We scan display glass for panel makers, inside their plants, and we build our own machines for it. I need you to design the motion platform under the next one: it draws a sheet past a row of line cameras, then takes a microscope to each defect. We'll build 12 a year. Sheets are 1,500 mm wide and 1,850 mm long, and no more than 100 mm may hang over either end of the deck. There are seven cameras of up to 3 kg, each seeing a line 150 mm wide, and two passes must cover the sheet. The microscope weighs up to 10 kg, as does the sheet gripper. It must reach both long edges, and move at least 450 mm along the sheet by itself.

Speeds: sheet 800 mm/s, microscope 600 across and 400 along (reached within 0.5 s), camera row 300 sideways. Every camera and the microscope need 20 mm of focus travel at 20 mm/s, and must not drop when someone hits the stop. I want to return to a defect within 5 µm. Our optics come in two sets, where camera plus microscope are 170 or 230 mm deep from their mounting faces. They must never touch, even if a drive runs away.

It stands in class 6 cleanrooms, on the slab, with the raised floor's top 115 mm above it; we cut the panels to suit. The deck is 680 mm above the slab, to match our loader, and air bars and glass put up to 600 N on each end of it. Floors shake at 20 Hz and up; no more than a third may get through. Everything must fit our interlocked enclosure, 4.4 x 3.0 x 1.65 m, weigh under 6 t, and pass a 2.5 m door with whatever sticks out at the foot removed. People will step on that, so allow 1 kN. Moving parts need locking for the truck. Drives and controller sit in our own cabinet, on 230 V.

The designer's answer:

X runs along the sheet's travel, y across it, z up from the slab.

**1. Reach follows from the glass**
- Seven lines of 150 mm see 1,050 mm, so the camera row must shift between passes. At a pitch of 205 mm and a shift of 142 mm they cover 6 × 205 + 150 + 142 = 1,522 mm. The axis has 362 mm between its limit sensors.
- The gripper must travel at least 1,850 mm. A 3,170 mm channel, less two 78 mm cushions, a 520 mm carriage and 37 mm of sensor margin at each end, gives 2,420 mm.
- The glass needs about one sheet length on each side of the cameras. The deck is 3,840 mm long.

**2. A short stone bed with tables on its ends**
- Returning within 5 µm asks for a base that stays straight. Granite comes lapped from a stone works. A welded steel bed would need stress relief and a machine that can face 2.5 x 2 m.
- One stone as long as the deck would weigh 3,020 × 3,840 / 2,550 = 4,550 kg. That adds 1.5 t, saves 0.3 t of tables, and brings the machine to about 6.4 t. So the bed is 2,550 x 2,010 x 200 mm, and a 1,600 x 643 mm aluminium table on a welded steel truss is bolted to each end. Peelable shims bring the tables into the bed's plane.
- The gripper axis needs more length than the bed, but only a narrow strip of it. It gets its own granite beam, 3,520 mm long, let into the bed. Rails, scale and magnets lie on a lapped land. The aluminium walls beside it are only guards.

**3. Floating on a frame**
- Four 8 Hz isolators carry the stone. At 20 Hz an undamped mount passes 1 / ((20/8)² − 1) = 0.19.
- They stand on a frame of 150 and 180 mm square tube, with ten levelling feet. Rubber pads on the posts sit 4 mm below the bed; for the truck it is let down on them.
- Soft mounts tilt. The loaded bridge, 290 kg, moving 561 mm shifts 1.5 kN between the isolator pairs, about 0.5 mm over their 1,060 mm spacing. Glass and optics ride on the same stone, so they tilt together.

**4. Linear motors on the long axes**
- A ball screw for the gripper would span about 2.4 m. A 32 mm screw with 32 mm lead must stay below some 740 rpm to avoid whipping, which is 390 mm/s against the 800 asked. A belt stretches and sheds dust.
- Ironless linear motors with absolute scales have no such limit, and don't pull on the stone.

| Axis | Moving mass with payload | Rated force | Acceleration before friction |
|---|---|---|---|
| Gripper, without the glass | 16 kg | 175 N | 10.9 m/s² |
| Bridge | 290 kg | 2 x 195 N | 1.3 m/s² |
| Microscope across | 20 kg | 105 N | 5.2 m/s² |
| Camera row | 71 kg | 105 N | 1.5 m/s² |

**5. A fixed bridge and a travelling one**
- Cameras and microscope on one travelling beam would always move along the sheet together, and the scan would take up the beam's yaw. So the cameras get a fixed granite beam, and the microscope its own.
- The travelling beam needs 290 kg × 0.8 m/s² = 232 N. From one side only, that force would act 985 mm from the beam's middle and put a couple of 2.2 kN, shared by the two rails, on guide blocks 104 mm apart. One motor on each side avoids it.
- The beam is 140 x 200 mm. Taking 60 GPa for granite, the 20 kg carriage bends it about 7 µm at mid-span, which focus can follow.
- It comes down on one dowel, is turned until square to the gripper axis, and is then clamped.

**6. Keeping the optics apart**
- If the saddles themselves met the rear dampers, the camera and microscope mounting faces would come within 174 mm, and 162 mm with the dampers squeezed. The optics need 170 or 230 mm.
- So a 72 mm striker is screwed to each saddle's rear end, and makes the bridge meet sensors and dampers sooner. That leaves 4 mm between the deep optics and 64 mm between the shallow ones.
- The strikers stay on for both sets. A 12 mm pair would give the shallow set 60 mm more travel, but left on by mistake it would let the deep optics collide. The bridge keeps 561 − 2 × 16 = 529 mm between sensors.
- Each bridge damper takes half of 23 J of speed, plus 975 N × 12 mm = 11.7 J of thrust: 23.2 J against 29 J. Its 3.9 kN acts 60 mm above the stone, and the stop's screws stand 51 mm from its tipping edge, so each of two M8 must hold 2.3 kN, which the stone works has to confirm for its inserts.

**7. Focus stages that come off whole**
- A small motor turns an 8 mm ball screw with 1 mm lead, so 20 mm/s is 1,200 rpm. The microscope and slide weigh 107 N, against 250 N rated thrust. The bearing pair takes 730 N, above the 400 N peak.
- Each motor has a spring brake. Sensors trip 2 mm before the stops and leave 26 mm.
- One miniature guide block carries each slide. That keeps a stage narrow, but puts the microscope's whole overhang on one block.

**8. Cables in a cleanroom**
- All six moving cable runs are closed sleeves. Motor and read-head leads plug in on the part that carries them, so a worn length can be changed by itself.
- Stone doesn't conduct, so tracks, moving plates and the beams' hoods and slot panels have earth wires.
- Two boxes at opposite corners hold the sockets for the cabinet.

**9. Making twelve a year**
- Granite: bought lapped, with bonded steel inserts. Screws that pass through stone sit on washers.
- Frame: sawn tube and laser-cut plate, welded and painted.
- Saddles, seats, stops, focus bodies, carriers and slides: milled 6061. Where two dowels locate a part, one stands in a slot, so their spacing needn't be exact.
- Moving plates: milled on both faces, with the guide-block side last, after the windows have released the stress.
- Covers, ducts and boxes: mostly laser-cut sheet steel, bent and powder coated.
- Outriggers: bent 10 mm steel. A 1 kN step at the tip acts 319 mm from the upright leg: 319 N·m on a net section of 168 x 10 mm is 114 MPa, against 235 MPa yield. They unscrew for the door.
- Bought: rails, motors, scales, ball screws, isolators, feet, dampers, sleeves and connectors.

**10. Assembly and service**
1. Weld and paint the frame, fit feet and isolators, and level it.
2. Lower the bed; bolt on the gripper beam, side tracks and uprights.
3. Build the gripper axis, then both bridge sides.
4. Lower the travelling beam, square it and tighten it, then build the microscope axis on it.
5. Build the fixed beam with its seven stages on the bench, and lift it on.
6. Square the fixed beam too, and tighten.
7. Fit trusses, tables and boxes; shim the tables.
8. Lay cables, close covers, level the loaded bed and map every axis.

For the truck, a pin holds the gripper carriage, straps hold the two cross-moving plates, and packed side plates hold the bridge, with its strikers against the rear dampers. The focus slides stay on their brakes. These fittings are stowed under the stones.

**11. Check against the brief**
- Two passes over 1,500 mm: met, but tight. The camera axis is centred on the bed, and the sheet lies 110 mm to the right. The lines pass each edge by only 11 mm.
- Microscope across: met, but only just: 1,510 mm between sensors, 5 mm past each edge of the sheet. Along: met, 529 mm against 450 mm, with either set of optics.
- Sheet overhang: met. In the scan, some 20 mm hang over the rear after braking, if the camera line lies at half the camera's depth. At its rear sensors the bridge holds the microscope's mounting face 170 mm ahead of the bed's middle. To see the sheet's rear edge there, the glass must reach 170 + 1,850 = 2,020 mm forward, less the distance from that face to the microscope's axis. The deck reaches 1,920 mm, so at most 100 mm hang over; with tables of 581 mm it could be 162 mm. The rear table is as long as the front one, so that both share one truss.
- 0.5 s for the bridge: met by calculation (0.3 s before friction). Payloads and speeds: not shown by thrust alone. The linear motors' top speeds on 230 V, the focus motors' torque at 1,200 rpm and the microscope's moment on its one guide block must be checked against their makers' data. All to be tested loaded.
- Focus travel: met, 26 mm against 20 mm. No drop: brakes fitted; to be tested, with the single block's stiffness.
- Optics apart: 4 mm remain between the deep ones at 400 mm/s under peak thrust, as the strikers stay on for both sets. A much faster runaway would overload the dampers, so a speed monitor apart from the drives' own control must cut their thrust at 440 mm/s, where each damper takes 14 + 11.7 = 25.7 J of its 29 J. It belongs in your cabinet and isn't in the model yet. Its delay may be 7 ms at most, as peak thrust adds 6.7 mm/s each millisecond and the dampers reach their 29 J at 488 mm/s: to be tested.
- 5 µm return: not shown. The sheet's far edge lies 1,673 mm from the gripper axis, where 3 µrad of yaw takes up all 5 µm. An error budget with yaw and temperature is due before release; to be tested after mapping.
- Vibration: 0.19 by calculation, against 0.33; to be tested.
- Deck height: met, 680 mm, set at the feet.
- 600 N on each deck end: met. At the outer edge, with the table's own weight and the rear box, that is some 800 N·m, or about 1.1 kN on each of five upper M10, against some 12 kN of preload at 25 N·m.
- Envelope: met, 4.01 x 2.69 x 1.46 m in 4.4 x 3.0 x 1.65 m. Door: met, 2.21 m of 2.5 m without outriggers.
- Mass: met, estimated at 5.2 t of 6 t.
- Step of 1 kN: met, 114 of 235 MPa.
- Transport locks: fitted on the four long axes. The focus slides have only their brakes, whose holding torque must be checked for road shocks. The bed only rests on its pads and must be strapped down. To be tested on the road.
- Cleanroom class: to be tested.
- Raised floor: met only if it is also cut out under both boxes. The front one hangs to 115 mm above the slab, level with the floor's top, and the rear one to 33 mm.
- Your own cabinet on 230 V: met; the linear motors are 230 V types, and the cables end at the two boxes' sockets.
- The platform has no guards of its own and may run only inside the enclosure.

design.py (build123d, millimetres) builds the pieces and their assembly, and ends with product, the parts list, where each made piece names the folder of its shop programs. Its other words: bodies: what moves as one, the first standing still; joins: how the copies of a body hold; joints: a tree, each at 0 in the pose drawn; stops: copies that meet at the end of a range; couples: gears, screws, belts and cables; cables: drawn only; order: each copy with the way it comes from, and how far; show: about six seconds of the product at work; slings: cloth or cord fast to two bodies; carries: the load of its use; yearly: how many are made in a year; spec: the ratings, loads, sizes and flows of such a product; drives: what moves each axis; tools: tool points with their payload. Part 1 of 5:

FILE: design.py
"""Granite inspection platform: a transport axis, a travelling review bridge and a fixed scan bridge with seven heads."""

import math
from collections import namedtuple
from contextlib import contextmanager
from functools import cache

from build123d import *


# ---------------------------------------------------------------- sizes
# x runs along the bed toward the rear, y toward the left side, which carries the transport axis.
UP, DOWN, REAR, FRONT, LEFT, RIGHT = (0, 0, 1), (0, 0, -1), (1, 0, 0), (-1, 0, 0), (0, 1, 0), (0, -1, 0)
SIDES = (-1, 1)
STANDING, HANGING = (Align.CENTER, Align.CENTER, Align.MIN), (Align.CENTER, Align.CENTER, Align.MAX)
SHEET, BEND_R = 2, 2  # covers and ducts
GUARD_T, STRIP, STRIP_R = 3, 4, 4  # guards and brackets
LEAD_IN, GRIP = 0.5, 0.3  # rubber is GRIP larger than its hole, on each side
EDGE_BREAK, OPENING_RIM = 0.3, 125  # cut edges that a hand meets are broken; holes with a shorter rim stay sharp
DOWEL_SLOT = 4  # of two dowels, one stands in a slot that is so much longer than wide
CLINCH_HOLE, CLINCH_D, CLINCH_H, CLINCH_SHANK = 5.4, 7.9, 2, 0.9  # self-clinching nut M4
EARTH_STUD, EARTH_STUD_L = 4, 10  # self-clinching flush stud M4

Thread = namedtuple("Thread", "pitch clear head sink key")  # ISO 261 coarse, ISO 273 medium (M24: coarse), ISO 4762 head
M = {2.5: Thread(0.45, 2.9, 4.5, 5, 2), 3: Thread(0.5, 3.4, 5.5, 6.5, 2.5), 4: Thread(0.7, 4.5, 7, 8, 3),
     5: Thread(0.8, 5.5, 8.5, 10, 4), 6: Thread(1, 6.6, 10, 11, 5), 8: Thread(1.25, 9, 13, 15, 6),
     10: Thread(1.5, 11, 16, 18, 8), 12: Thread(1.75, 13.5, 18, 20, 10), 16: Thread(2, 17.5, 24, 30, 14),
     24: Thread(3, 28, 36, 40, 19)}

# ISO 7089 washers with their holes and counterbores. On stone, M10, M12 and M16 are tightened to 25, 45 and 95 N m, which is under 65 MPa.
Washer = namedtuple("Washer", "bore d t hole sink")
WASHER = {8: Washer(8.4, 16, 1.6, 10, 19), 10: Washer(10.5, 20, 2, 11, 22), 12: Washer(13, 24, 2.5, 13.5, 26), 16: Washer(17, 30, 3, 17.5, 32)}

# Keyed circular connectors M15 and M12, whose sockets screw into a block
Plug = namedtuple("Plug", "thread d")
MOTOR_PLUG, SMALL_PLUG = Plug(15, 19), Plug(12, 15)
PLUG_L, PLUG_PITCH, PLUG_NOSE, PANEL_THREAD, PANEL_FLATS, PANEL_FLANGE = 42, 24, 9, 16, 18, 3
HOLDER_T, HOLDER_W, HOLDER_H, HOLDER_SCREWS, HOLDER_SUNK = 12, 66, 25, 27, 4

# Profile rails and their blocks, sizes 15, 25 and 30 to ISO 12090-1 and miniature 15 to ISO 12090-2
Guide = namedtuple("Guide", "w h pitch screw sunk block_w block_h block_l holes tap tap_depth gap")
GUIDE_15 = Guide(15, 15, 60, 4, 5.3, 34, 28, 61, 26, 4, 5, 4.3)
GUIDE_25 = Guide(23, 22, 60, 6, 9, 48, 40, 84, 35, 6, 8, 5.5)
GUIDE_30 = Guide(28, 26, 80, 8, 12, 60, 45, 97, 40, 8, 10, 6)
GUIDE_MINI = Guide(15, 10, 40, 3, 4.5, 32, 16, 58, 25, 3, 4, 4)
GUIDE_PLAY = 0.05

# Ironless linear motors: a U-shaped magnet track, and a coil blade in its gap
Track = namedtuple("Track", "length depth thick back gap blade screw sunk screws")
TRACK = Track(340, 56, 32, 12, 9.6, 8, 4, 6, 2)
BRIDGE_TRACK = Track(405, 105, 40, 18, 12, 10, 6, 8, 3)
TRACK_EARTH, EARTH_LINK_W = 8, 8  # from each end of a segment to its earth thread; a link joins those of neighbours
COIL_HEAD, COIL_L, LONG_COIL_L, COIL_SUNK = 18, 180, 300, 6
CARRIED = 40  # from the face under the rails to the plate that carries coil and read head
READER_L, READER_W, READER_H, READER_GAP = 36, 16, 17.5, 2.5
READER_TOP_HOLES, READER_SIDE_HOLES, READER_SLOT, READER_SUNK = 13, 6, 10, 4
TAPE_W, TAPE_T = 8, 1.5
DAMPER_D, DAMPER_L, DAMPER_STUD = 22, 19, 10  # gives 10; a plate at full speed and peak thrust brings 9 J
BRIDGE_DAMPER_D, BRIDGE_DAMPER_L, BRIDGE_DAMPER_STROKE = 28, 26, 12  # the bridge brings each 11.5 J of speed and 11.7 J of peak thrust, at 3.9 kN
SENSOR_L, SENSOR_OUT = 30, 5  # trips 16 before the damper is met, and stays clear when that is squeezed
ELBOW_D, ELBOW_GRIP, ELBOW_AT, ELBOW_OUT = 10, 4, 37, 14  # its angled plug, whose outlet lies ELBOW_AT behind the stop's face

# Bed
TOP = 680
BED_L, BED_W, BED_T = 2550, 2010, 200
PORT_D, PORT_X, PORT_Y = 60, (-997, -438), (458, -6, -517)
LIFTING_X, LIFTING_Z = (-712, 640, 992), 582  # slings go to the first two, on either side of the middle; the side tracks then cover the first
CABLE_HOLE_D = 44
CHAIN_HOLE, DUCT_HOLE = (-935, 965), (110, 962)
BED_CABLE_HOLES = [(CHAIN_HOLE[0], s * CHAIN_HOLE[1]) for s in SIDES] + [DUCT_HOLE]
RECESS_X, RECESS_Y, RECESS_D, RECESS_DEPTH = (-1220, -1122, -1033), 957, 36, 18

# Frame
TUBE, TUBE_WALL, TUBE_R, TUBE_Z = 150, 8, 12, 225
POST, POST_R, POST_X = 180, 16, (-1180, -193, 780)
POST_PLATE_T, POST_FOOT, CAP_T = 20, 100, 6
PAD_T, PAD_GAP = 6, 4  # the bed floats clear of the posts' pads, and is let down on them for shipping
POST_Y, RAIL_Y = (BED_W - POST) / 2, (BED_W - TUBE) / 2
POST_L = TOP - BED_T - PAD_GAP - PAD_T - POST_FOOT - 2 * POST_PLATE_T
FRAME_FRONT, FRAME_REAR, FRAME_LEFT = -1752, 1333, 620
TUBE_TOP, STUB_Y, CROSS_X = TUBE_Z + TUBE / 2, FRAME_LEFT - TUBE / 2, [x - (POST - TUBE) / 2 for x in POST_X]
TROUGH_FROM, TROUGH_TO, TROUGH_W, TROUGH_H, TROUGH_FLANGE = -1700, -1272, 300, 200, 35
TROUGH_SCREWS, FRAME_EARTH = [(x, FRAME_LEFT - 22) for x in (-1560, -1440, -1320)], (-1500, STUB_Y)
LUG_SHEET, LUG_REACH = 1, 16  # ring terminals
ISOLATOR_X, ISOLATOR_HOLES, ISOLATOR_FOOT, SPIGOT_D, SPIGOT_PLAY = (-750, 310), (65, 50), 10, 30, 3
ISOLATOR_STUD, ISOLATOR_FLATS, ISOLATOR_DROP = 42, 65, 10  # its levelling nut goes 5 up, and far enough down to leave the bed on the pads alone
FOOT_PLATE, FOOT_PLATE_T, FOOT_LUG, FOOT_LUG_T, STUD_TOP, FOOT_NUT_H = 280, 10, 56, 8, 160, 21.5
FOOT_PAD, STUD = 140, 24
OUTRIGGER_W, OUTRIGGER_L, OUTRIGGER_T, OUTRIGGER_R, OUTRIGGER_Z, OUTRIGGER_H = 186, 324, 10, 12, 150, 88  # bears a step of 1 kN on its tip
OUTRIGGER_HOLES = [(s * 64, z) for s in SIDES for z in (28, 60)]
OUTRIGGER_JACKS = [(-80, OUTRIGGER_L - 20), (0, OUTRIGGER_L - 32), (80, OUTRIGGER_L - 20)]
MOUNT_W, MOUNT_H, MOUNT_T, MOUNT_RISE = 200, 90, 15, 12
OUTRIGGER_X, OUTRIGGER_Y = (-1624, -872, 471, 1221), (381, -182, -745)

# Extension tables
TABLE_W, TABLE_L, TABLE_T, TABLE_GAP, TABLE_Y = 1600, 643, 20, 2, -110
TABLE_PORT_X, TABLE_SUNK = 307, 7
SHIM_D, SHIM_T = 24, 3  # one at each screw, peeled or doubled until the table lies in the bed's plane
RIB_Y = [(k - 2.5) * 314 for k in range(6)]
RIB_SCREWS = [30 + k * 299 for k in range(3)]
RIB_T, RIB_H, RIB_KNEE, CHORD, WALL_T, EDGE_T, EDGE_H = 25, 165, 303, 38, 10, 10, 40
RIB_END = TABLE_GAP + TABLE_L - EDGE_T
WALL_HOLES = [((a + b) / 2, z) for a, b in zip(RIB_Y, RIB_Y[1:]) for z in (-30, -135)]
WALL_HOLE_D = 12  # ISO 273 coarse for M10

# Connector boxes
BOX, BOX_H, FLOOR_T, LID_T, LID_L = 190, 494, 3, 6, 280
BOX_HOLES = [(-45, 200, 56), (42, 128, 66)]  # across, up and down from the middle, diameter
BOX_CABLE_D, FLOOR_HOLE_Y, FLOOR_HOLE_D = 100, -37, 56
LID_HOLES, LID_EARTH = [(x, s * 60) for x in (112, 170) for s in SIDES], (-28, -50)
SOCKET_X, SOCKET_CUT, SOCKET_HOLES, SOCKET_FLANGE, SOCKET_IN = 40, (35, 86), (16, 51.5), 4, 16  # heavy-duty connector, size 16 B
SOCKET_W, SOCKET_L, ENTRY_DEPTH, ENTRY_ROOM, LANE = 43, 113, 80, 64, 12  # leaves 50 behind the contacts to fan the cores out
BOX_CABLE_Y, BOX_BAR_WAYS, BOX_BAR_Z = -30, 14, 90
STANDOFF_L = 125

# Transport axis
WAY_L, WAY_W, WAY_T, WAY_Y, WAY_LIP, WAY_STEP = 3520, 224, 63, 813, 25, 3
WAY_PITCH = 97
WAY_INSERTS = [((k - 18) * WAY_PITCH, s * 96) for k in range(37) for s in SIDES]
CHANNEL_X, CHANNEL_L, CHANNEL_W, CHANNEL_H, CHANNEL_FLOOR, CHANNEL_WALL = 15, 3170, 174, 48, 12, 8
LAND_W, WALL_Y = CHANNEL_W - 2 * CHANNEL_WALL, (CHANNEL_W - CHANNEL_WALL) / 2  # the channel's floor is a lapped land of the stone itself
WALL_SCREWS = [s * k * WAY_PITCH for s in SIDES for k in (2.5, 8.5, 14.5)]
T_SLOT_L, T_SLOT_W, T_SLOT_LIP, T_SLOT_DEPTH, T_SLOT_WINDOW = 32, 7.4, 2.5, 8, 9  # steel inserts, in which the walls' ISO 4032 nuts M4 slide and can't turn
T_SLOT_ENTRY = (T_SLOT_L - T_SLOT_WINDOW) / 2
WAY_SCREWS, WAY_SUNK = [(CHANNEL_X + x, s * 22) for x in (-1190, -340, 340, 1190) for s in SIDES], 23
TRANSPORT_RAIL_L, TRANSPORT_RAIL_Y, TRANSPORT_TRACKS, TRANSPORT_BACK, TRANSPORT_TAPE_Y = 3100, 52, 9, 32, -69.5
CARRIAGE_L, CARRIAGE_W, CARRIAGE_T, CARRIAGE_PAD, CARRIAGE_BLOCKS, CARRIAGE_X, CARRIAGE_SUNK = 520, 152, 15, 70, 215, 185, 11
GRIPPER_HOLES = [(x, y) for x in (-160, -80, 80, 160) for y in (-55, 0)]
CARRIAGE_CABLE_HOLES = [(28, -34, MOTOR_PLUG.d + 1), (0, -63, SMALL_PLUG.d + 1)]
CARRIAGE_HOLDER, CARRIAGE_EARTH = (124, 43), (245, 10)
CUSHION_L, CUSHION_W, CUSHION_Z = 78, 26, 42
TRANSPORT_TRAVEL = CHANNEL_L / 2 - CUSHION_L - CARRIAGE_L / 2
CHANNEL_EARTH_X, CHANNEL_EARTH_Z, CHANNEL_EARTH_HOLE = -1568, 42, 16
SWITCH_X, SWITCH_L, SWITCH_W, SWITCH_H = 1470, 26, 9, 8  # sees the carriage 37 before the cushions do
DUCT_FROM, DUCT_TO, DUCT_Y, DUCT_W, DUCT_H, DUCT_WALL, DUCT_LIP, DUCT_UPSTAND = 540, 1612, 920, 103, 222, 159, 12, 25
DUCT_SCREWS, DUCT_SCREW_Y, HOOD_SCREWS, HOOD_SCREW_Z = (60, 360, 660), 60, (60, 536, 1012), 16
DUCT_EARTH = (25, DUCT_SCREW_Y)
DRIVER_X, DRIVER_W, DRIVER_FOOT, DRIVER_LEG, DRIVER_TIP, DRIVER_H = 210, 50, 30, 84, 146, 108
DRIVER_HOLES = [(5, 42), (5, 64)]

Stop = namedtuple("Stop", "base h w wall floor web holes screw toe")
TRANSPORT_STOP = Stop(34, 55, 52, 10, 8, 7, (22, 9), 5, 0)
BRIDGE_STOP = Stop(28, 95, 70, 12, 10, 10, (-23, 13), 8, 33)  # held by a toe, well inside the stone's end
STOP_R, TOE_R = 5, 9

# Side tracks and saddles
STONE_T, STONE_FOOT, STONE_SUNK = 85, 528, 25
STONE_Y = (BED_W + STONE_T) / 2
SIDE_X, SIDE_L, SIDE_TOP = -600, 1000, 845
BOLT_Z = (574, 640)
SIDE_BOLTS = [(k - 2) * 225 for k in range(5)]
BRIDGE_RAIL_L, BRIDGE_RAIL_IN, BRIDGE_TRACK_Z = 870, 2, 700
BRIDGE_X = -354  # where its strikers touch the rear dampers
SADDLE_L, SADDLE_IN, SADDLE_OUT, SADDLE_T, SADDLE_BLOCKS, SADDLE_SUNK = 256, 44.5, 45.5, 50, 52, 19
SADDLE_MID, BRIDGE_TAPE_OUT = (SADDLE_IN - SADDLE_OUT) / 2, SADDLE_OUT - READER_W / 2  # the scale lies under the middle of its read head
SADDLE_Z = SIDE_TOP + GUIDE_30.block_h
CLIP_D, CLIP_W, CLIP_T, CLIP_HOLE, CLIP_X, CLIP_Y = 5, 8, 1, 8, 115, 26  # a P-clip under the saddle's front end holds the read head's lead off the rail
SEAT_T, SEAT_SCREW_SUNK, SEAT_BOLT_SUNK, SEAT_DOWEL_DEPTH = 25, 9, 11, 15.5
SEAT_SCREWS = [(s * 101, -y) for s in SIDES for y in (-17, 8, 33)]
SEAT_BOLTS = [(s * 45, t * 22) for s in SIDES for t in SIDES]
SEAT_DOWELS, SEAT_PIVOT = [(s * 22, 0) for s in SIDES], (0, 0)  # two pin a seat to the stone, one in a hole and one in a slot; the beam is squared about one in the right saddle
COIL_PLATE_T, COIL_PLATE_SCREWS = 12, (-SADDLE_BLOCKS, 0, SADDLE_BLOCKS)
COIL_PLATE_DOWEL, COIL_PLATE_DOWELS = 8, (-84, 84)  # one takes the motor's thrust of 1 kN, and both its moment
COIL_PLATE_DOWEL_DEPTH = COIL_PLATE_T + 0.5
BRIDGE_COIL_L, BRIDGE_COIL_X, BRIDGE_COIL_HEAD, BRIDGE_COIL_T = 170, 94, 25, 24
BRIDGE_COIL_Z = BRIDGE_TRACK_Z + BRIDGE_TRACK.depth + 2
BRIDGE_COIL_SCREWS, BRIDGE_COIL_SUNK = [(k - 2.5) * 28 for k in range(6)], 11
COIL_PLATE_HOLDER, COIL_PLATE_EARTH = (96, -22), (112, 40)
SIDE_PLATE_L, SIDE_PLATE_T, SIDE_PLATE_TOP, SIDE_PLATE_FOOT = 172, 5, 35, -85
SIDE_PLATE_HOLES, SIDE_PLATE_ROWS = (-57, -19, 19, 57), (22, -72)
GUARD_L, GUARD_TOP, GUARD_FOOT, GUARD_NOTCH, GUARD_PITCH = 75, 32, -34, (46, 26), 60
GUARD_HOLES = [(SADDLE_MID + s * GUARD_PITCH / 2, 15) for s in SIDES]
BRIDGE_DAMPER, BRIDGE_SENSOR = (-10, 60), (17, 60)  # across and up on the stop
BRIDGE_TRAVEL = BRIDGE_X - SADDLE_L / 2 - GUARD_T - (SIDE_X - SIDE_L / 2 + BRIDGE_STOP.base + BRIDGE_DAMPER_L)
ARM_Y, ARM_W, ARM_Z, ARM_H, ARM_FROM, ARM_TO, ARM_KEY_D = 952, 78, 942, 21, -458, 37, 7
ARM_SCREWS, ARM_SCREW_Z, ARM_TIES, TIE_SLOT, TIE_GAP = (-298, -208, -118), 13, (-325, -170), (4, 54), 12
RETAINER, RETAINER_HOLE, RETAINER_PEG = 6, 4, 0.7  # a bar over the cables, between each pair of slots
TRAY_FROM, TRAY_L, TRAY_T = -1283, 320, 5
TRAY_POSTS = [(x, y) for x in (28, 127, 308) for y in (-7, 30)]  # where their inserts have stone all round

# Cable chains: width, thickness, outer height of the loop, length of the lower and of the upper run, drop of the fixed end, and how far its screws lie aside
Chain = namedtuple("Chain", "w t height lower upper drop aside", defaults=(0, 0))
TONGUE, TONGUE_T, TONGUE_EDGE, CHAIN_WALL, END_FRAME, END_SPIGOT, END_WALL = 30, 4, 6, 3, 6, 8, 1.2
BRIDGE_CHAIN, BRIDGE_CHAIN_X = Chain(70, 32, 166, 94, 352), -1020
TRANSPORT_CHAIN, TRANSPORT_CHAIN_AT = Chain(34, 25, 198, 726, 541, SHEET, 16), (250, 941)  # its upper run passes inside the bridge's socket holder
REVIEW_CHAIN, SCAN_CHAIN = Chain(50, 25, 264, 400, 400), Chain(50, 25, 264, 208, 13)
CHAIN_U = -70

# Uprights
UPRIGHT_FROM, UPRIGHT_TO, UPRIGHT_KNEES, UPRIGHT_BOLTS = 222, 510, (845, 810), (268, 364, 460)
UPRIGHT_SLOTS, UPRIGHT_SLOT_W, UPRIGHT_SLOT_H = [(636, 15), (767, 15), (915, 42)], 68, 24  # height and depth of each
UPRIGHT_TOP_BOLTS, UPRIGHT_BORE_X, BORE_Y, BORE_D = (290, 365), 412, STONE_Y - 10, 30

# Beams. On a beam, a runs along it, h up from its underside, and u out of the face that carries the rails.
Beam = namedtuple("Beam", "w face cover end_holes mid bump rail_l")  # mid: the middle of its axis; bump: from there to each stop
BEAM_L, BEAM_H, BEAM_Z, BEAM_SUNK = 2180, 200, SADDLE_Z + SADDLE_T + SEAT_T, 125
FRONT_BEAM = Beam(140, BRIDGE_X + 70, 492, (-45, -92), TABLE_Y, 890, 1780)  # centred on the sheet, with 1510 of travel between the sensors
REAR_BEAM = Beam(188, 258, 482, (-84, -148), 0, 856, 1720)
BEAM_RAIL_H, BEAM_TRACKS, BEAM_BACK, BEAM_TAPE_H = (30, 170), 5, 65, 51
BUMP_T, BUMP_W, BUMP_H, BUMP_MID, BUMP_SUNK = 20, 80, 60, 102, 17
BUMP_SCREWS, BUMP_DAMPER, BUMP_SENSOR, BUMP_U = 30, 12, -10, 50
COVER_U, END_T, END_FOOT, FLANGE = 32, 12, 10, 22
SLOT_L, SLOT_H = 2086, (400, 457)
WIDE_SKIRT_A, NARROW_SKIRT_A = -878, 915
SHORT_SKIRT_A = FRONT_BEAM.mid - FRONT_BEAM.bump - BUMP_T - 2
LEG_SCREWS, PANEL_SCREWS, HOOD_END_SCREWS, HOOD_TOP_SCREWS = (50, 150), (230, 380), (240, 440), (-900, -450, 0, 450, 900)
KNOCKOUT_A, KNOCKOUT_H, KNOCKOUT_D, KNOCKOUT_TAB = 822, 263, 110, 6
SENSOR_CABLE_A, SKIRT_HOLE_D = 893, 10
SILL_L, SILL_BACK, SILL_U, SILL_SCREWS, SILL_RELIEF = 1700, -34, -22, (-740, -370, 0, 370, 740), 6  # the slot panel's foot
SILL_SLOT = 9  # its middle screw locates it, and the others stand in slots
BAR_W, BAR_PITCH, BAR_END, BAR_SCREW_IN = 9, 10, 13, 6  # earth bars
BAR_A, BEAM_BAR_WAYS, PANEL_STUD, HOOD_STUD = -800, 5, (-750, 12), (-720, 290)
BEAM_HOLDER = (-640, -92)
BRACKET_W, BRACKET_L, BRACKET_HOLE, BRACKET_HOLES, BRACKET_FOOT_L, BRACKET_FOOT_HOLE = 44, 48, 34, 12, 74, 60

# Plates that ride on the beams
PLATE_T, PLATE_TOP, TOWER_TOP, PLATE_SUNK = 20, 310, 435, 7
SCAN_L, SCAN_A, TOWER_A, TOWER_W, TOWER_R = 1280, 195, 357, 240, 25
SCAN_BLOCKS = (-560, -140, 140, 560)  # no span is over 420, which puts the loaded plate's first mode above 140 Hz
NOTCH_W, NOTCH_H, NOTCH_R, WINDOW_R = 170, 268, 12, 7
TOWER_WINDOW = (57, 373, 75, 80)  # middle from the tower's, middle height, width, height
PLATE_WINDOWS = [(135, 262, 66, 56), (288, 262, 104, 56), (512, 262, 136, 56)]
REVIEW_L, REVIEW_A, REVIEW_BLOCKS, REVIEW_HEAD_H = 200, FRONT_BEAM.mid, 65, 60  # its stage stands clear of the read head's screws
GROOVE_W, GROOVE_DEPTH, COIL_LANE, READER_LANE = 16, 8, -3.5, 4.5
CLAMP_L, CLAMP_W, CLAMP_T, CLAMP_PAD, CLAMP_HOLES, CLAMP_H = 34, 8, 1, (15.5, 2), 13, (210, 420)  # two clamps hold the leads taut in each groove
HEADS, HEAD_PITCH, HEAD_H = 7, 205, 35
HEAD_A = [(k - HEADS // 2) * HEAD_PITCH for k in range(HEADS)]
SCAN_COIL_A = -1.5 * HEAD_PITCH  # between two heads, which leave its screws free
LINK_L, LINK_BACK, LINK_SCREWS, LINK_EARTH, LINK_WINDOW = 180, -104, 60, 30, (20, 8, 52)
LINK_TO, LINK_TAIL_W, LINK_HOLDER = 160, 68, (79, 26)
BOARD_L, BOARD_W, BOARD_T, BOARD_AT, BOARD_SPACER = 70, 56, 1.6, (-52, CHAIN_U), 5
BOARD_HOLES = [(s * 31, t * 24) for s in SIDES for t in SIDES]
BOARD_INPUT, BOARD_OUTPUTS = (BOARD_L / 2, 0), [(-21 + 14 * k, -BOARD_W / 2) for k in range(4)]  # the sockets' mouths

# Focus stages. x runs across, y out from the plate and z up from the foot of the body.
Body = namedtuple("Body", "back sunk screw")
HEAD_BODY, REVIEW_BODY = Body(0, 10, 50), Body(36, 6, 20)  # the slim one leaves 246 between the facing slides when the strikers touch their dampers
BODY_W, BODY_H, SPINE, LUG_OUT, LUG_Z, LUG_T, SPINDLE_Y = 46, 243, 50, 95, 181, 16, 80
BODY_SCREWS = [(s * 15, z) for s in SIDES for z in (25, 215)]
BODY_DOWELS, BODY_DOWEL_DEPTH = [(15, z) for z in (65, 165)], 6.5
SUPPORT_D, SUPPORT_L, SUPPORT_W, SUPPORT_T, SUPPORT_PCD, SUPPORT_SUNK = 22, 13, 28, 7, 28, 4  # ball screw support FK6
SUPPORT_BORE, SUPPORT_RING, SUPPORT_RING_Z, SUPPORT_RING_L = 6, 9.5, -10, 18.5
SUPPORT_HOLE = 22.5  # the support finds its place from the nut, run right up to it, and is tightened there
FOCUS_Z, FOCUS_TRAVEL, FOCUS_RAIL_L, FOCUS_RAIL_Z = 128, 15, 100, 130
CARRIER_W, CARRIER_T, CARRIER_FOOT, CARRIER_LIP, CARRIER_SUNK = 56, 30, 97, 5, 3.5
PIN_D, PIN_L, PIN_HEAD_D, PIN_HEAD_H, PIN_THREAD = 10, 16, 16, 7, 13  # ISO 7379, M8
FOCUS_STOP_Z = CARRIER_FOOT - FOCUS_TRAVEL - PIN_HEAD_D / 2
SPINDLE_D, SPINDLE_LEAD, SPINDLE_FOOT, SPINDLE_THREAD, SPINDLE_TOP, SHAFT_D = 8, 1, 120, (204, 212), 226, 5
NUT_D, NUT_L, NUT_FLANGE, NUT_FLANGE_T, NUT_FLATS, NUT_HOLES = 14, 12, 27, 4, 18, 10.5  # ball nut 0801
NUT_POCKET, NUT_POCKET_R, NUT_SUNK = (30, 24), 4, 8
LOCK_NUT_D, LOCK_NUT_FLATS, LOCK_NUT_H = 14.5, 12, 5
COUPLING_D, COUPLING_L, COUPLING_Z = 16, 22, 217
MOTOR, MOTOR_L, MOTOR_PILOT, MOTOR_HOLES, MOTOR_SHAFT = 28, 79, 22, 11.5, 22  # NEMA 11
MOTOR_BOSS, MOTOR_BUS, MOTOR_INPUTS = (24, 6, 16), (5, 14), ((-7, 10), (-7, 18))  # the sockets on its back
MOTOR_PLATE_T, MOTOR_PLATE_SCREWS = 7, [(s * 9, 43) for s in SIDES]
SLIDE_W, SLIDE_T, SLIDE_FOOT, SLIDE_SUNK = 88, 10, 45, 4.5
SLIDE_DOWELS = [(s * 21, FOCUS_Z) for s in SIDES]
SLIDE_SCREWS, SLIDE_KEY_D = [(x, z + s * 22) for x, z in SLIDE_DOWELS for s in SIDES], 10
CAMERA_HOLES = [(s * 32, z) for s in SIDES for z in (60, 120)]
FORK_Y, FORK_TRIP, FORK_HOLES, FORK_FOOT, FORK_H = 43, 13, 8, (22, 8, 4), 13  # slotted sensors, which trip 2 before the stops; the upper one is home
FLAG_FROM, FLAG_L, FLAG_W, FLAG_SCREWS = 54, 35, 10, (72, 84)

# Loose fittings, each screwed to the underside of a stone until it is wanted
LOCK_PIN_L, LOCK_PIN_AT, LOCK_PIN_STOWED = 60, (-170, -34), 1500  # for shipping, it goes through the carriage into the stone
STRAP_W, STRAP_L, STRAP_HOLES, STRAP_PITCH = 60, 100, 20, 80  # for shipping, it moves out by its pitch and holds a plate's lower edge in mid travel
LOCK_BAR_L, LOCK_BAR_W, LOCK_BAR_T, LOCK_BAR_STOWED = 140, 16, SADDLE_OUT - STONE_T / 2, 112  # for shipping, it packs a side plate, which its screws hold to the stone

# A striker stays on each saddle's rear end. It meets sensor and damper sooner, and keeps even optics 150 and 80 deep apart when the dampers are squeezed
STRIKER_L, STRIKER_SUNK, STRIKER_W, STRIKER_H = 60 + BRIDGE_DAMPER_STROKE, 22, 76, 28


# ---------------------------------------------------------------- features
def aim(point, way):
    """The place whose z axis leaves the point along way."""
    return Location(Plane(origin=point, z_dir=way))


def bore(points, way, d, depth):
    """Round holes from a face that looks along way."""
    with Locations(*[aim(p, way) for p in points]):
        Cylinder(d / 2, depth, align=HANGING, mode=Mode.SUBTRACT)


def seat(points, way, d, depth):
    """Holes of H7, with a lead-in."""
    bore(points, way, d, depth)
    with Locations(*[aim(p, way) for p in points]):
        Cone(d / 2, d / 2 + LEAD_IN, LEAD_IN, align=HANGING, mode=Mode.SUBTRACT)


def dowel_seats(first, second, way, d, depth):
    """For two dowels: a hole of H7, and a slot that points at it, so that their distance needn't be exact."""
    seat([first], way, d, depth)
    with BuildSketch(Plane(second, x_dir=Vector(second) - Vector(first), z_dir=way)) as slot:
        SlotOverall(d + DOWEL_SLOT, d)
    extrude(slot.sketch, amount=-depth, mode=Mode.SUBTRACT)
    chamfer(edges(Select.LAST).group_by(Axis(second, way))[-1], LEAD_IN)


def tap(points, way, d, depth):
    """Blind tapped holes, drilled three pitches deeper than the thread."""
    bore(points, way, d, depth)
    bore(points, way, tap_drill(d), depth + 3 * M[d].pitch)


def tap_drill(d):
    return round(d - M[d].pitch + 0.001, 1 if d > 3 else 2)


def clear(points, way, d, depth, sunk=0):
    """Clearance holes for screws of size d, counterbored if sunk."""
    bore(points, way, M[d].clear, depth)
    if sunk:
        bore(points, way, M[d].sink, sunk)


def washered(points, way, d, depth, sunk):
    """Clearance holes, counterbored so that each head lies sunk deep, on a washer."""
    bore(points, way, WASHER[d].hole, depth)
    bore(points, way, WASHER[d].sink, sunk + WASHER[d].t)


def countersink(points, d, depth):
    """Upright holes for ISO 10642 screws."""
    with Locations(*points):
        CounterSinkHole(M[d].clear / 2, 1.12 * d, depth, 90)


def folded(corners, t, r, plane=Plane.XY):
    """The section of sheet that is bent along a centre line."""
    with BuildSketch(plane) as section:
        with BuildLine():
            FilletPolyline(*corners, radius=r + t / 2)
        trace(line_width=t)
    return section.sketch


def break_edges(part, t, size):
    """Breaks the cut edges of a sheet or plate of thickness t, on both faces. A size of 0 leaves them as they come off the machine."""
    cut = [face for face in part.faces() if 2 * face.area < t * sum(edge.length for edge in face.edges())]
    skins = [face for face in part.faces() if face not in cut]
    is_hole = lambda wire: wire.length < OPENING_RIM and wire.edges().filter_by(GeomType.CIRCLE)
    rims = [wire for face in skins for wire in (face.outer_wire(), *[w for w in face.inner_wires() if not is_hole(w)])]
    if size:
        chamfer([edge for wire in rims for edge in wire.edges() if any(edge in face.edges() for face in cut)], size)


def row(length, pitch, end=7):
    """Evenly spaced places, centred on a length."""
    count = int((length - 2 * end) // pitch) + 1
    return [(k - (count - 1) / 2) * pitch for k in range(count)]


def square(x, y, half_x, half_y):
    return [(x + s * half_x, y + t * half_y) for s in SIDES for t in SIDES]


def level(points, z):
    return [(x, y, z) for x, y in points]


def rail_holes(guide, length):
    return row(length, guide.pitch)


def block_holes(guide, centres):
    return [p for x, y in centres for p in square(x, y, guide.holes / 2, guide.holes / 2)]


def track_middles(track, count):
    return [(k - (count - 1) / 2) * track.length for k in range(count)]


def track_holes(track, count=1):
    return [x + (k - (track.screws - 1) / 2) * track.length / track.screws for x in track_middles(track, count) for k in range(track.screws)]


def track_earth(track, end):
    return end * (track.length / 2 - TRACK_EARTH), track.back / 2, track.thick


def coil_holes(length):
    return [s * k * (length / 2 - 20) for s in SIDES for k in (0.4, 1)]


def tongue_holes(chain, x, aside=0):
    """Screws of the chain end whose links begin at x."""
    return [(x - TONGUE / 2, aside + s * (chain.w / 2 - TONGUE_EDGE)) for s in SIDES]


def holder_holes(x=0, y=0):
    return [(x, y + s * HOLDER_SCREWS) for s in SIDES]


def clamp_holes(towers):
    return [(a + s * CLAMP_HOLES, h) for a in towers for h in CLAMP_H for s in SIDES]


def bar_ways(ways):
    return [(k - (ways - 1) / 2) * BAR_PITCH for k in range(ways)]


def bar_holes(ways):
    return [s * (ways * BAR_PITCH / 2 + BAR_END - BAR_SCREW_IN) for s in SIDES]


# ---------------------------------------------------------------- where the parts lie
WAY = Location((0, WAY_Y, TOP))
CHANNEL = WAY * Location((CHANNEL_X, 0, 0))
CHANNEL_BED = CHANNEL * Location((0, 0, CHANNEL_FLOOR))
CARRIAGE = CHANNEL_BED * Location((CARRIAGE_X, 0, 0))
DUCT = Location((DUCT_FROM, DUCT_Y, TOP))
TABLES = {end: Location((end * BED_L / 2, TABLE_Y, TOP - TABLE_T), (0, 0, 90 - 90 * end)) for end in SIDES}
TRUSSES = {end: table * Location((0, 0, -SHIM_T)) for end, table in TABLES.items()}
FRONT_BOX = Location((-1807, 825, TOP - WAY_T - LID_T - BOX_H / 2))
REAR_BOX = Location((1655, -785, TOP - TABLE_T - STANDOFF_L - LID_T - BOX_H / 2), (0, 0, -90))
REAR_SHELL = REAR_BOX * Location((0, 0, 0), (0, 180, 0))  # the same piece as in front, upside down
BRIDGE_CHAINS = {s: Location((BRIDGE_CHAIN_X, s * ARM_Y, TOP + STANDOFF_L + TRAY_T), (0, 0, 180)) for s in SIDES}
TRANSPORT_CHAIN_PLACE = Location((*TRANSPORT_CHAIN_AT, TOP + SHEET))
FRAME_LUG = Location((*FRAME_EARTH, TUBE_TOP), (0, 0, 90))
CARRIAGE_LUG = CARRIAGE * Location((*CARRIAGE_EARTH, CARRIED + CARRIAGE_T), (0, 0, 180))
DUCT_LUG = DUCT * Location((*DUCT_EARTH, SHEET), (0, 0, 180))
CHANNEL_LUGS = {s: CHANNEL * Location(Plane((CHANNEL_EARTH_X, s * LAND_W / 2, CHANNEL_EARTH_Z), x_dir=DOWN, z_dir=(0, -s, 0))) for s in SIDES}
BOX_BAR = Location(Plane((BOX / 2, -SHEET, BOX_BAR_Z), x_dir=LEFT, z_dir=REAR))
SADDLES = {s: Location((BRIDGE_X, s * STONE_Y, SADDLE_Z), (0, 0, 90 + 90 * s)) for s in SIDES}  # their -y looks outward
FRONT_FACE = Location(Plane((FRONT_BEAM.face, 0, BEAM_Z), x_dir=LEFT, z_dir=REAR))
REAR_FACE = Location(Plane((REAR_BEAM.face, 0, BEAM_Z), x_dir=RIGHT, z_dir=FRONT))


def at(base, point):
    return tuple((base * Location(tuple(point))).position)


def along(base, way):
    return tuple(round(v, 6) for v in Vector(at(base, way)) - base.position)


def stop_holes(stop):
    return [(stop.holes[0], s * stop.holes[1]) for s in SIDES]


def transport_stops():
    return [Location((CHANNEL_X + end * CHANNEL_L / 2, s * TRANSPORT_RAIL_Y, 0), (0, 0, 90 - 90 * end)) for end in SIDES for s in SIDES]


def bridge_stops():
    return [Location((end * (SIDE_L / 2 - BRIDGE_STOP.base), 0, SIDE_TOP), (0, 0, 90 - 90 * end)) for end in SIDES]


def beam_stops(beam):
    return [Location((beam.mid + end * beam.bump, BUMP_MID, 0), (0, 0, 90 - 90 * end)) for end in SIDES]


def sensor_outlet(beam, end):
    """Where along and up a beam the cable leaves a limit sensor's plug."""
    return beam.mid + end * (beam.bump + ELBOW_AT), BUMP_MID + end * BUMP_SENSOR


def stowed_strap(beam):
    return Location(Plane((beam.mid, 0, CARRIED + PLATE_T / 2 - 1.5 * STRAP_PITCH), x_dir=REAR, z_dir=RIGHT))


def on_top(a, h, u=0):
    """On a beam: a place that stands upright."""
    return Location(Plane((a, h, u), x_dir=REAR, z_dir=LEFT))


def cover_brackets():
    return [on_top(end * (BEAM_L / 2 - END_T), BEAM_H, CHAIN_U) * Location((0, 0, 0), (0, 0, 90 - 90 * end)) for end in SIDES]


BRACKET_FOOT = [(-BRACKET_FOOT_HOLE, s * BRACKET_HOLES) for s in SIDES]
SILL_HOLES = [*SILL_SCREWS, *[BAR_A + a for a in bar_holes(BEAM_BAR_WAYS)]]
STRAP_SCREWS = square(0, 0, STRAP_HOLES, STRAP_PITCH / 2)
STRIKER_SCREWS = [(s * GUARD_PITCH / 2, 0) for s in SIDES]
TRANSPORT_RAIL_SCREWS = [(x, s * TRANSPORT_RAIL_Y) for s in SIDES for x in rail_holes(GUIDE_15, TRANSPORT_RAIL_L)]
TRANSPORT_TRACK_SCREWS = [(x, TRANSPORT_BACK - TRACK.back / 2) for x in track_holes(TRACK, TRANSPORT_TRACKS)]


def tray_posts(side):
    return [(TRAY_FROM + x, side * (ARM_Y + y)) for x, y in TRAY_POSTS]


def beam_inserts(beam, chain_ends):
    """The bonded inserts that both beams have: points, the way they look, thread, depth."""
    chain = REVIEW_CHAIN
    return [([(beam.mid + a, h, 0) for a in rail_holes(GUIDE_25, beam.rail_l) for h in BEAM_RAIL_H], UP, 6, 16),
            ([(beam.mid + a, BEAM_BACK + TRACK.back / 2, 0) for a in track_holes(TRACK, BEAM_TRACKS)], UP, 4, 12),
            ([at(stop, (BUMP_T / 2, s * BUMP_SCREWS, 0)) for stop in beam_stops(beam) for s in SIDES], UP, 6, 16),
            ([at(stowed_strap(beam), p) for p in level(STRAP_SCREWS, 0)], RIGHT, 6, 16),
            ([(a, BEAM_H, u) for a, u in holder_holes(*BEAM_HOLDER)], LEFT, 4, 12),
            ([at(bracket, (x, y, 0)) for bracket in cover_brackets() for x, y in BRACKET_FOOT], LEFT, 5, 14),
            ([(a, BEAM_H, SILL_U) for a in SILL_HOLES], LEFT, 4, 12),
            ([(a, BEAM_H, CHAIN_U + u) for end in chain_ends for a, u in tongue_holes(chain, end)], LEFT, 4, 12),
            *[([(end * BEAM_L / 2, 150, u) for u in beam.end_holes], (end, 0, 0), 10, 20) for end in SIDES]]


FLANK_BOLTS = (*[SIDE_X + x for x in SIDE_BOLTS], *UPRIGHT_BOLTS)
SCAN_CHAIN_ENDS = [SCAN_A + s * TOWER_A + LINK_TO + SCAN_CHAIN.upper - SCAN_CHAIN.lower for s in SIDES]
REVIEW_CHAIN_ENDS = [REVIEW_A + LINK_TO + REVIEW_CHAIN.upper - REVIEW_CHAIN.lower]

# Threads of the stones' bonded steel inserts and of the other bought units
THREADS = {
    "Bed": [
        *[([(x, s * BED_W / 2, z) for x in FLANK_BOLTS for z in BOLT_Z], (0, s, 0), 16, 35) for s in SIDES],
        *[([(x, s * BED_W / 2, LIFTING_Z) for x in LIFTING_X], (0, s, 0), 24, 50) for s in SIDES],
        *[([at(TRUSSES[end], (0, y, z)) for y, z in WALL_HOLES], (end, 0, 0), 10, 25) for end in SIDES],
        ([at(WAY, (x, y, -WAY_T)) for x, y in WAY_SCREWS], UP, 10, 25),
        (level(tray_posts(-1) + tray_posts(1), TOP), UP, 6, 16),
        ([at(DUCT, (x, DUCT_SCREW_Y, 0)) for x in DUCT_SCREWS], UP, 5, 14),
        ([at(DUCT, (*DUCT_EARTH, 0))], UP, 4, 12),
        ([(x, TRANSPORT_CHAIN_AT[1] + y, TOP) for x, y in tongue_holes(TRANSPORT_CHAIN, TRANSPORT_CHAIN_AT[0], TRANSPORT_CHAIN.aside)], UP, 4, 14)],
    "Transport beam": [
        (level(WAY_INSERTS, 0), UP, 10, 20),
        ([(CHANNEL_X + x, y, CHANNEL_FLOOR) for x, y in TRANSPORT_RAIL_SCREWS + TRANSPORT_TRACK_SCREWS], UP, 4, 12),
        ([at(WAY.inverse() * CARRIAGE, (*LOCK_PIN_AT, 0))], UP, 8, 16),
        ([(LOCK_PIN_STOWED, 0, -WAY_T)], DOWN, 8, 16),
        ([at(stop, (x, y, 0)) for stop in transport_stops() for x, y in stop_holes(TRANSPORT_STOP)], UP, 5, 14),
        ([at(WAY.inverse() * FRONT_BOX, (x, y, BOX_H / 2 + LID_T)) for x, y in LID_HOLES], DOWN, 5, 14)],
    "Front beam": [
        *beam_inserts(FRONT_BEAM, REVIEW_CHAIN_ENDS),
        ([(s * STONE_Y + y, 0, x - FRONT_BEAM.w / 2) for s in SIDES for x, y in SEAT_BOLTS], RIGHT, 10, 25)],
    "Rear beam": beam_inserts(REAR_BEAM, SCAN_CHAIN_ENDS),
    **{name: [([(x, -s * BRIDGE_RAIL_IN, SIDE_TOP) for x in rail_holes(GUIDE_30, BRIDGE_RAIL_L)], UP, 8, 20),
              ([(LOCK_BAR_STOWED + x, 0, STONE_FOOT) for x in SIDE_PLATE_HOLES], DOWN, 5, 20),
              ([at(stop, (x, y, 0)) for stop in bridge_stops() for x, y in stop_holes(BRIDGE_STOP)], UP, 8, 20),
              ([(BRIDGE_X - SIDE_X + x, s * STONE_T / 2, SADDLE_Z + SIDE_PLATE_ROWS[1]) for x in SIDE_PLATE_HOLES], (0, s, 0), 5, 14),
              ([(SIDE_L / 2 - BRIDGE_TRACK.length + x, -s * STONE_T / 2, BRIDGE_TRACK_Z + BRIDGE_TRACK.back / 2) for x in track_holes(BRIDGE_TRACK, 2)], (0, -s, 0), 6, 16)]
       for name, s in (("Right track", -1), ("Left track", 1))},
    **{name: [([(x, 0, BEAM_Z) for x in UPRIGHT_TOP_BOLTS], UP, 12, 32)] for name in ("Right upright", "Left upright")},
    **{name: [(level(block_holes(g, [(0, 0)]), g.block_h), UP, g.tap, g.tap_depth)]
       for name, g in (("Transport block", GUIDE_15), ("Beam block", GUIDE_25), ("Bridge block", GUIDE_30), ("Focus block", GUIDE_MINI))},
    **{name: [([(x, TRACK.depth + 1 + COIL_HEAD / 2, CARRIED) for x in coil_holes(length)], UP, 4, 8)]
       for name, length in (("Beam coil", COIL_L), ("Transport coil", LONG_COIL_L))},
    **{name: [([track_earth(track, end) for end in SIDES], UP, 4, 9)] for name, track in (("Magnets", TRACK), ("Bridge magnets", BRIDGE_TRACK))},
    "Cable entry": [(level(square(0, 0, *SOCKET_HOLES), 0), UP, 4, 8)],
    "Read head": [([(s * READER_TOP_HOLES, 0, READER_GAP + READER_H) for s in SIDES], UP, 3, 5),
                  ([(s * READER_SIDE_HOLES, -READER_W / 2, READER_GAP + READER_H / 2) for s in SIDES], RIGHT, 3, 6)],
    **{name: [([(0, 0, 0)], REAR, 6, 14)] for name in ("Front cushion", "Rear cushion")},
    "Standoff": [([(0, 0, STANDOFF_L)], UP, 5, 14)],
    "Focus motor": [(level(square(0, 0, MOTOR_HOLES, MOTOR_HOLES), 0), DOWN, 2.5, 3.5)],
}


def inserts(piece):
    for points, way, d, depth in THREADS[piece]:
        bore(points, way, d, depth)


# ---------------------------------------------------------------- granite, bought lapped from a stone works
@cache
def make_bed():
    with BuildPart() as bed:
        with Locations((0, 0, TOP)):
            Box(BED_L, BED_W, BED_T, align=HANGING)
        with Locations(WAY):
            Box(BED_L, WAY_W + 2, WAY_T, align=HANGING, mode=Mode.SUBTRACT)
        bore([(x, y, TOP) for x in PORT_X for y in PORT_Y], UP, PORT_D, BED_T)
        bore(level(BED_CABLE_HOLES, TOP), UP, CABLE_HOLE_D, BED_T)
        bore([(x, s * RECESS_Y, TOP) for x in RECESS_X for s in SIDES], UP, RECESS_D, RECESS_DEPTH)
        bore([(x, s * RAIL_Y, TOP - BED_T) for x in ISOLATOR_X for s in SIDES], DOWN, SPIGOT_D + 2 * SPIGOT_PLAY, 14)
        inserts("Bed")
    return bed.part


@cache
def make_transport_beam():
    with BuildPart() as beam:
        Box(WAY_L, WAY_W, WAY_LIP, align=HANGING)
        Box(WAY_L - 2 * WAY_STEP, WAY_W, WAY_T, align=HANGING)
        with Locations((CHANNEL_X, 0, 0)):
            Box(CHANNEL_L, LAND_W, CHANNEL_FLOOR, align=STANDING)
        washered(level(WAY_SCREWS, CHANNEL_FLOOR), UP, 10, CHANNEL_FLOOR + WAY_T, CHANNEL_FLOOR + WAY_SUNK)
        bore([(CHANNEL_X + CHANNEL_EARTH_X, 0, CHANNEL_FLOOR)], UP, CHANNEL_EARTH_HOLE, CHANNEL_FLOOR + WAY_T)  # way of the earth wires
        with Locations(*[(x, s * WALL_Y, 0) for x in WALL_SCREWS for s in SIDES]):
            Box(T_SLOT_L, M[4].clear, T_SLOT_LIP, align=HANGING, mode=Mode.SUBTRACT)
            with Locations((0, 0, -T_SLOT_LIP)):
                Box(T_SLOT_L, T_SLOT_W, T_SLOT_DEPTH - T_SLOT_LIP, align=HANGING, mode=Mode.SUBTRACT)
            with Locations((T_SLOT_ENTRY, 0, 0)):
                Box(T_SLOT_WINDOW, T_SLOT_W, T_SLOT_LIP, align=HANGING, mode=Mode.SUBTRACT)
        inserts("Transport beam")
    return beam.part


def side_track(name, side):
    with BuildPart() as stone:
        with Locations((0, 0, SIDE_TOP)):
            Box(SIDE_L, STONE_T, SIDE_TOP - STONE_FOOT, align=HANGING)
        washered([(x, side * STONE_T / 2, z) for x in SIDE_BOLTS for z in BOLT_Z], (0, side, 0), 16, STONE_T, STONE_SUNK)
        inserts(name)
    return stone.part


@cache
def make_right_track():
    return side_track("Right track", -1)


@cache
def make_left_track():
    return side_track("Left track", 1)


def upright(name, side):
    with BuildPart() as stone:
        with BuildSketch(Plane.XZ):
            Polygon((UPRIGHT_FROM, STONE_FOOT), (UPRIGHT_TO, STONE_FOOT), (UPRIGHT_TO, UPRIGHT_KNEES[1]), (REAR_BEAM.face + REAR_BEAM.w, BEAM_Z),
                    (REAR_BEAM.face, BEAM_Z), (UPRIGHT_FROM, UPRIGHT_KNEES[0]), align=None)
        extrude(amount=STONE_T / 2, both=True)
        for z, depth in UPRIGHT_SLOTS:
            with Locations((UPRIGHT_FROM, 0, z)):
                Box(2 * depth, UPRIGHT_SLOT_W, UPRIGHT_SLOT_H, mode=Mode.SUBTRACT)
        washered([(x, side * STONE_T / 2, z) for x in UPRIGHT_BOLTS for z in BOLT_Z], (0, side, 0), 16, STONE_T, STONE_SUNK)
        if side > 0:
            bore([(UPRIGHT_BORE_X, BORE_Y - STONE_Y, BEAM_Z)], UP, BORE_D, BEAM_Z - STONE_FOOT)  # cable way
        inserts(name)
    return stone.part


@cache
def make_right_upright():
    return upright("Right upright", -1)


@cache
def make_left_upright():
    return upright("Left upright", 1)


@cache
def make_front_beam():
    with BuildPart() as stone:
        Box(BEAM_L, BEAM_H, FRONT_BEAM.w, align=(Align.CENTER, Align.MIN, Align.MAX))
        bore([(s * ARM_Y, BEAM_H, -FRONT_BEAM.w / 2) for s in SIDES], LEFT, CABLE_HOLE_D, BEAM_H)  # cable ways
        bore([(s * STONE_Y + y, 0, x - FRONT_BEAM.w / 2) for s in SIDES for x, y in SEAT_DOWELS], RIGHT, 10, SEAT_DOWEL_DEPTH)  # bonded dowel bushes
        inserts("Front beam")
    return stone.part

@cache
def make_rear_beam():
    with BuildPart() as stone:
        Box(BEAM_L, BEAM_H, REAR_BEAM.w, align=(Align.CENTER, Align.MIN, Align.MAX))
        washered([(s * STONE_Y, BEAM_H, REAR_BEAM.face - x) for s in SIDES for x in UPRIGHT_TOP_BOLTS], LEFT, 12, BEAM_H, BEAM_SUNK)
        bore([(-BORE_Y, BEAM_H, REAR_BEAM.face - UPRIGHT_BORE_X)], LEFT, BORE_D, BEAM_H)  # cable way
        inserts("Rear beam")
    return stone.part


# ---------------------------------------------------------------- welded frame
# Each tube of the lower frame: where it starts, where it ends, and the stud hole and the isolator along it
Tube = namedtuple("Tube", "start end stud isolator")
TUBES = {
    "Nose rail": Tube(FRAME_FRONT + CAP_T, POST_X[0] - POST / 2, FRAME_FRONT + TUBE / 2, None),
    "Front side rail": Tube(POST_X[0] + POST / 2, POST_X[1] - POST / 2, None, ISOLATOR_X[0]),
    "Middle side rail": Tube(POST_X[1] + POST / 2, POST_X[2] - POST / 2, None, ISOLATOR_X[1]),
    "Tail rail": Tube(POST_X[2] + POST / 2, FRAME_REAR - CAP_T, FRAME_REAR - TUBE / 2, None),
    "Stub rail": Tube(FRAME_FRONT + TUBE, POST_X[0] - POST / 2, None, None),
    "Front rail": Tube(TUBE / 2 - RAIL_Y, FRAME_LEFT - CAP_T, FRAME_LEFT - TUBE / 2, None),
    "Cross rail": Tube(POST / 2 - POST_Y, POST_Y - POST / 2, None, None),
    "Rear rail": Tube(TUBE / 2 - RAIL_Y, RAIL_Y - TUBE / 2, None, None),
}


def frame_tube(name):
    tube = TUBES[name]
    with BuildPart() as rail:
        with BuildSketch(Plane.YZ.offset(tube.start)):
            RectangleRounded(TUBE, TUBE, TUBE_R)
            RectangleRounded(TUBE - 2 * TUBE_WALL, TUBE - 2 * TUBE_WALL, TUBE_R - TUBE_WALL, mode=Mode.SUBTRACT)
        extrude(amount=tube.end - tube.start)
        chamfer([edge for end in rail.faces().filter_by(Axis.X) for edge in end.outer_wire().edges()], EDGE_BREAK)
        if tube.stud is None:
            bore([((tube.start + tube.end) / 2, 0, -TUBE / 2)], DOWN, 7, TUBE_WALL)  # vent
        else:
            bore([(tube.stud, 0, -TUBE / 2)], DOWN, STUD + 1, TUBE_WALL)
        if name == "Stub rail":
            bore([(x, y - STUB_Y, TUBE / 2) for x, y in TROUGH_SCREWS], UP, 6, TUBE_WALL)
            bore([(FRAME_EARTH[0], 0, TUBE / 2)], UP, 4, TUBE_WALL)
        if tube.isolator is not None:
            bore(level(square(tube.isolator, 0, *ISOLATOR_HOLES), TUBE / 2), UP, 8, TUBE_WALL)
    return rail.part


@cache
def make_nose_rail():
    return frame_tube("Nose rail")


@cache
def make_front_side_rail():
    return frame_tube("Front side rail")


@cache
def make_middle_side_rail():
    return frame_tube("Middle side rail")


@cache
def make_tail_rail():
    return frame_tube("Tail rail")


@cache
def make_stub_rail():
    return frame_tube("Stub rail")


@cache
def make_front_rail():
    return frame_tube("Front rail")


@cache
def make_cross_rail():
    return frame_tube("Cross rail")


@cache
def make_rear_rail():
    return frame_tube("Rear rail")


@cache
def make_post():
    with BuildPart() as post:
        with BuildSketch():
            RectangleRounded(POST, POST, POST_R)
            RectangleRounded(POST - 2 * TUBE_WALL, POST - 2 * TUBE_WALL, POST_R - TUBE_WALL, mode=Mode.SUBTRACT)
        extrude(amount=POST_L)
    return post.part


def square_plate(size, r, t, stud):
    with BuildPart() as plate:
        with BuildSketch():
            RectangleRounded(size, size, r)
        extrude(amount=t)
        if stud:
            bore([(0, 0, t)], UP, STUD, t)
    return plate.part


@cache
def make_post_plate():
    return square_plate(POST, POST_R, POST_PLATE_T, True)


@cache
def make_foot_pad():
    return square_plate(FOOT_PAD, 5, POST_PLATE_T, True)


@cache
def make_end_cap():
    return square_plate(TUBE, TUBE_R, CAP_T, False)


@cache
def make_foot_plate():
    with BuildPart() as plate:
        with BuildSketch():
            RectangleRounded(FOOT_PLATE, FOOT_PLATE, 3)
        extrude(amount=FOOT_PLATE_T)
        bore([(s * FOOT_LUG, s * FOOT_LUG, FOOT_PLATE_T) for s in SIDES], UP, 8, FOOT_PLATE_T)
    return plate.part


@cache
def make_outrigger_mount():
    with BuildPart() as mount:
        with BuildSketch():
            with Locations((0, MOUNT_RISE + MOUNT_H / 2)):
                RectangleRounded(MOUNT_W, MOUNT_H, 3)
        extrude(amount=MOUNT_T)
        bore(level(OUTRIGGER_HOLES, MOUNT_T), UP, 8, MOUNT_T)
    return mount.part


@cache
def make_outrigger(edge=EDGE_BREAK):
    half = OUTRIGGER_T / 2
    with BuildPart() as arm:
        extrude(folded([(half, OUTRIGGER_H), (half, -half), (OUTRIGGER_L, -half)], OUTRIGGER_T, OUTRIGGER_R, Plane.YZ), amount=OUTRIGGER_W / 2, both=True)
        clear([(x, OUTRIGGER_T, z) for x, z in OUTRIGGER_HOLES], LEFT, 8, OUTRIGGER_T)
        bore(level(OUTRIGGER_JACKS, 0), UP, 8, OUTRIGGER_T)
        break_edges(arm.part, OUTRIGGER_T, edge)
    return arm.part


@cache
def make_cable_trough(edge=EDGE_BREAK):
    """Hangs on the stub rail and leads the cables from the front box under the bed."""
    half = SHEET / 2
    near, far, top, floor = FRAME_LEFT + BEND_R + half, FRAME_LEFT + TROUGH_W - half, TUBE_TOP + half, TUBE_TOP - TUBE + half
    corners = [(FRAME_LEFT - TROUGH_FLANGE, top), (near, top), (near, floor), (far, floor), (far, floor - half + TROUGH_H)]
    with BuildPart() as trough:
        extrude(folded(corners, SHEET, BEND_R, Plane.YZ.offset(TROUGH_FROM)), amount=TROUGH_TO - TROUGH_FROM, dir=REAR)
        clear(level(TROUGH_SCREWS, TUBE_TOP + SHEET), UP, 6, SHEET)
        break_edges(trough.part, SHEET, edge)
    return trough.part


# ---------------------------------------------------------------- extension tables
def table(end, edge):
    with BuildPart() as plate:
        with BuildSketch():
            with Locations((TABLE_GAP + TABLE_L / 2, 0)):
                RectangleRounded(TABLE_L, TABLE_W, 2)
        extrude(amount=TABLE_T)
        bore([(TABLE_PORT_X, end * (y - TABLE_Y), TABLE_T) for y in PORT_Y], UP, PORT_D, TABLE_T)
        clear([(x, y, TABLE_T) for x in RIB_SCREWS for y in RIB_Y], UP, 6, TABLE_T, TABLE_SUNK)
        if end > 0:
            tap([at(TABLES[end].inverse() * REAR_BOX, (-x, y, BOX_H / 2 + LID_T + STANDOFF_L)) for x, y in LID_HOLES], DOWN, 6, 12)
        break_edges(plate.part, TABLE_T, edge)
        if edge:
            chamfer(plate.edges().group_by(Axis.Z)[-1].filter_by(GeomType.CIRCLE).filter_by(lambda e: abs(2 * e.radius - M[6].sink) < 0.01), edge)
    return plate.part


@cache
def make_front_table(edge=EDGE_BREAK):
    return table(-1, edge)


@cache
def make_rear_table(edge=EDGE_BREAK):
    return table(1, edge)


@cache
def make_rib(edge=EDGE_BREAK):
    rise = (RIB_H - EDGE_H) / (RIB_END - RIB_KNEE)
    strut = RIB_KNEE + 10
    with BuildPart() as rib:
        with BuildSketch(Plane.XZ) as truss:
            Polygon((WALL_T, 0), (WALL_T, -RIB_H), (RIB_KNEE, -RIB_H), (RIB_END, -EDGE_H), (RIB_END, 0), align=None)
            with BuildSketch(mode=Mode.PRIVATE) as windows:
                Polygon((WALL_T + 30, -CHORD), (WALL_T + 30, CHORD - RIB_H), (strut - CHORD, CHORD - RIB_H), (strut - CHORD, -CHORD), align=None)
                Polygon((strut, -CHORD), (strut, CHORD + 5 - RIB_H), (strut + (RIB_H - 2 * CHORD - 5) / rise, -CHORD), align=None)
                fillet(windows.vertices(), 3)
            add(windows.sketch, mode=Mode.SUBTRACT)
        extrude(truss.sketch, amount=RIB_T / 2, both=True)
        if edge:
            chamfer(rib.faces().filter_by(Axis.Y).edges(), edge)
        tap([(x, 0, 0) for x in RIB_SCREWS], UP, 6, 15)
    return rib.part


@cache
def make_wall_plate(edge=EDGE_BREAK):
    with BuildPart() as plate:
        Box(WALL_T, TABLE_W, RIB_H, align=(Align.MIN, Align.CENTER, Align.MAX))
        bore([(WALL_T, y, z) for y, z in WALL_HOLES], REAR, WALL_HOLE_D, WALL_T)
        break_edges(plate.part, WALL_T, edge)
    return plate.part


@cache
def make_edge_bar():
    with BuildPart() as bar:
        Box(EDGE_T, TABLE_W, EDGE_H, align=(Align.MIN, Align.CENTER, Align.MAX))
        chamfer(bar.faces().filter_by(Axis.Y).edges(), EDGE_BREAK)
    return bar.part
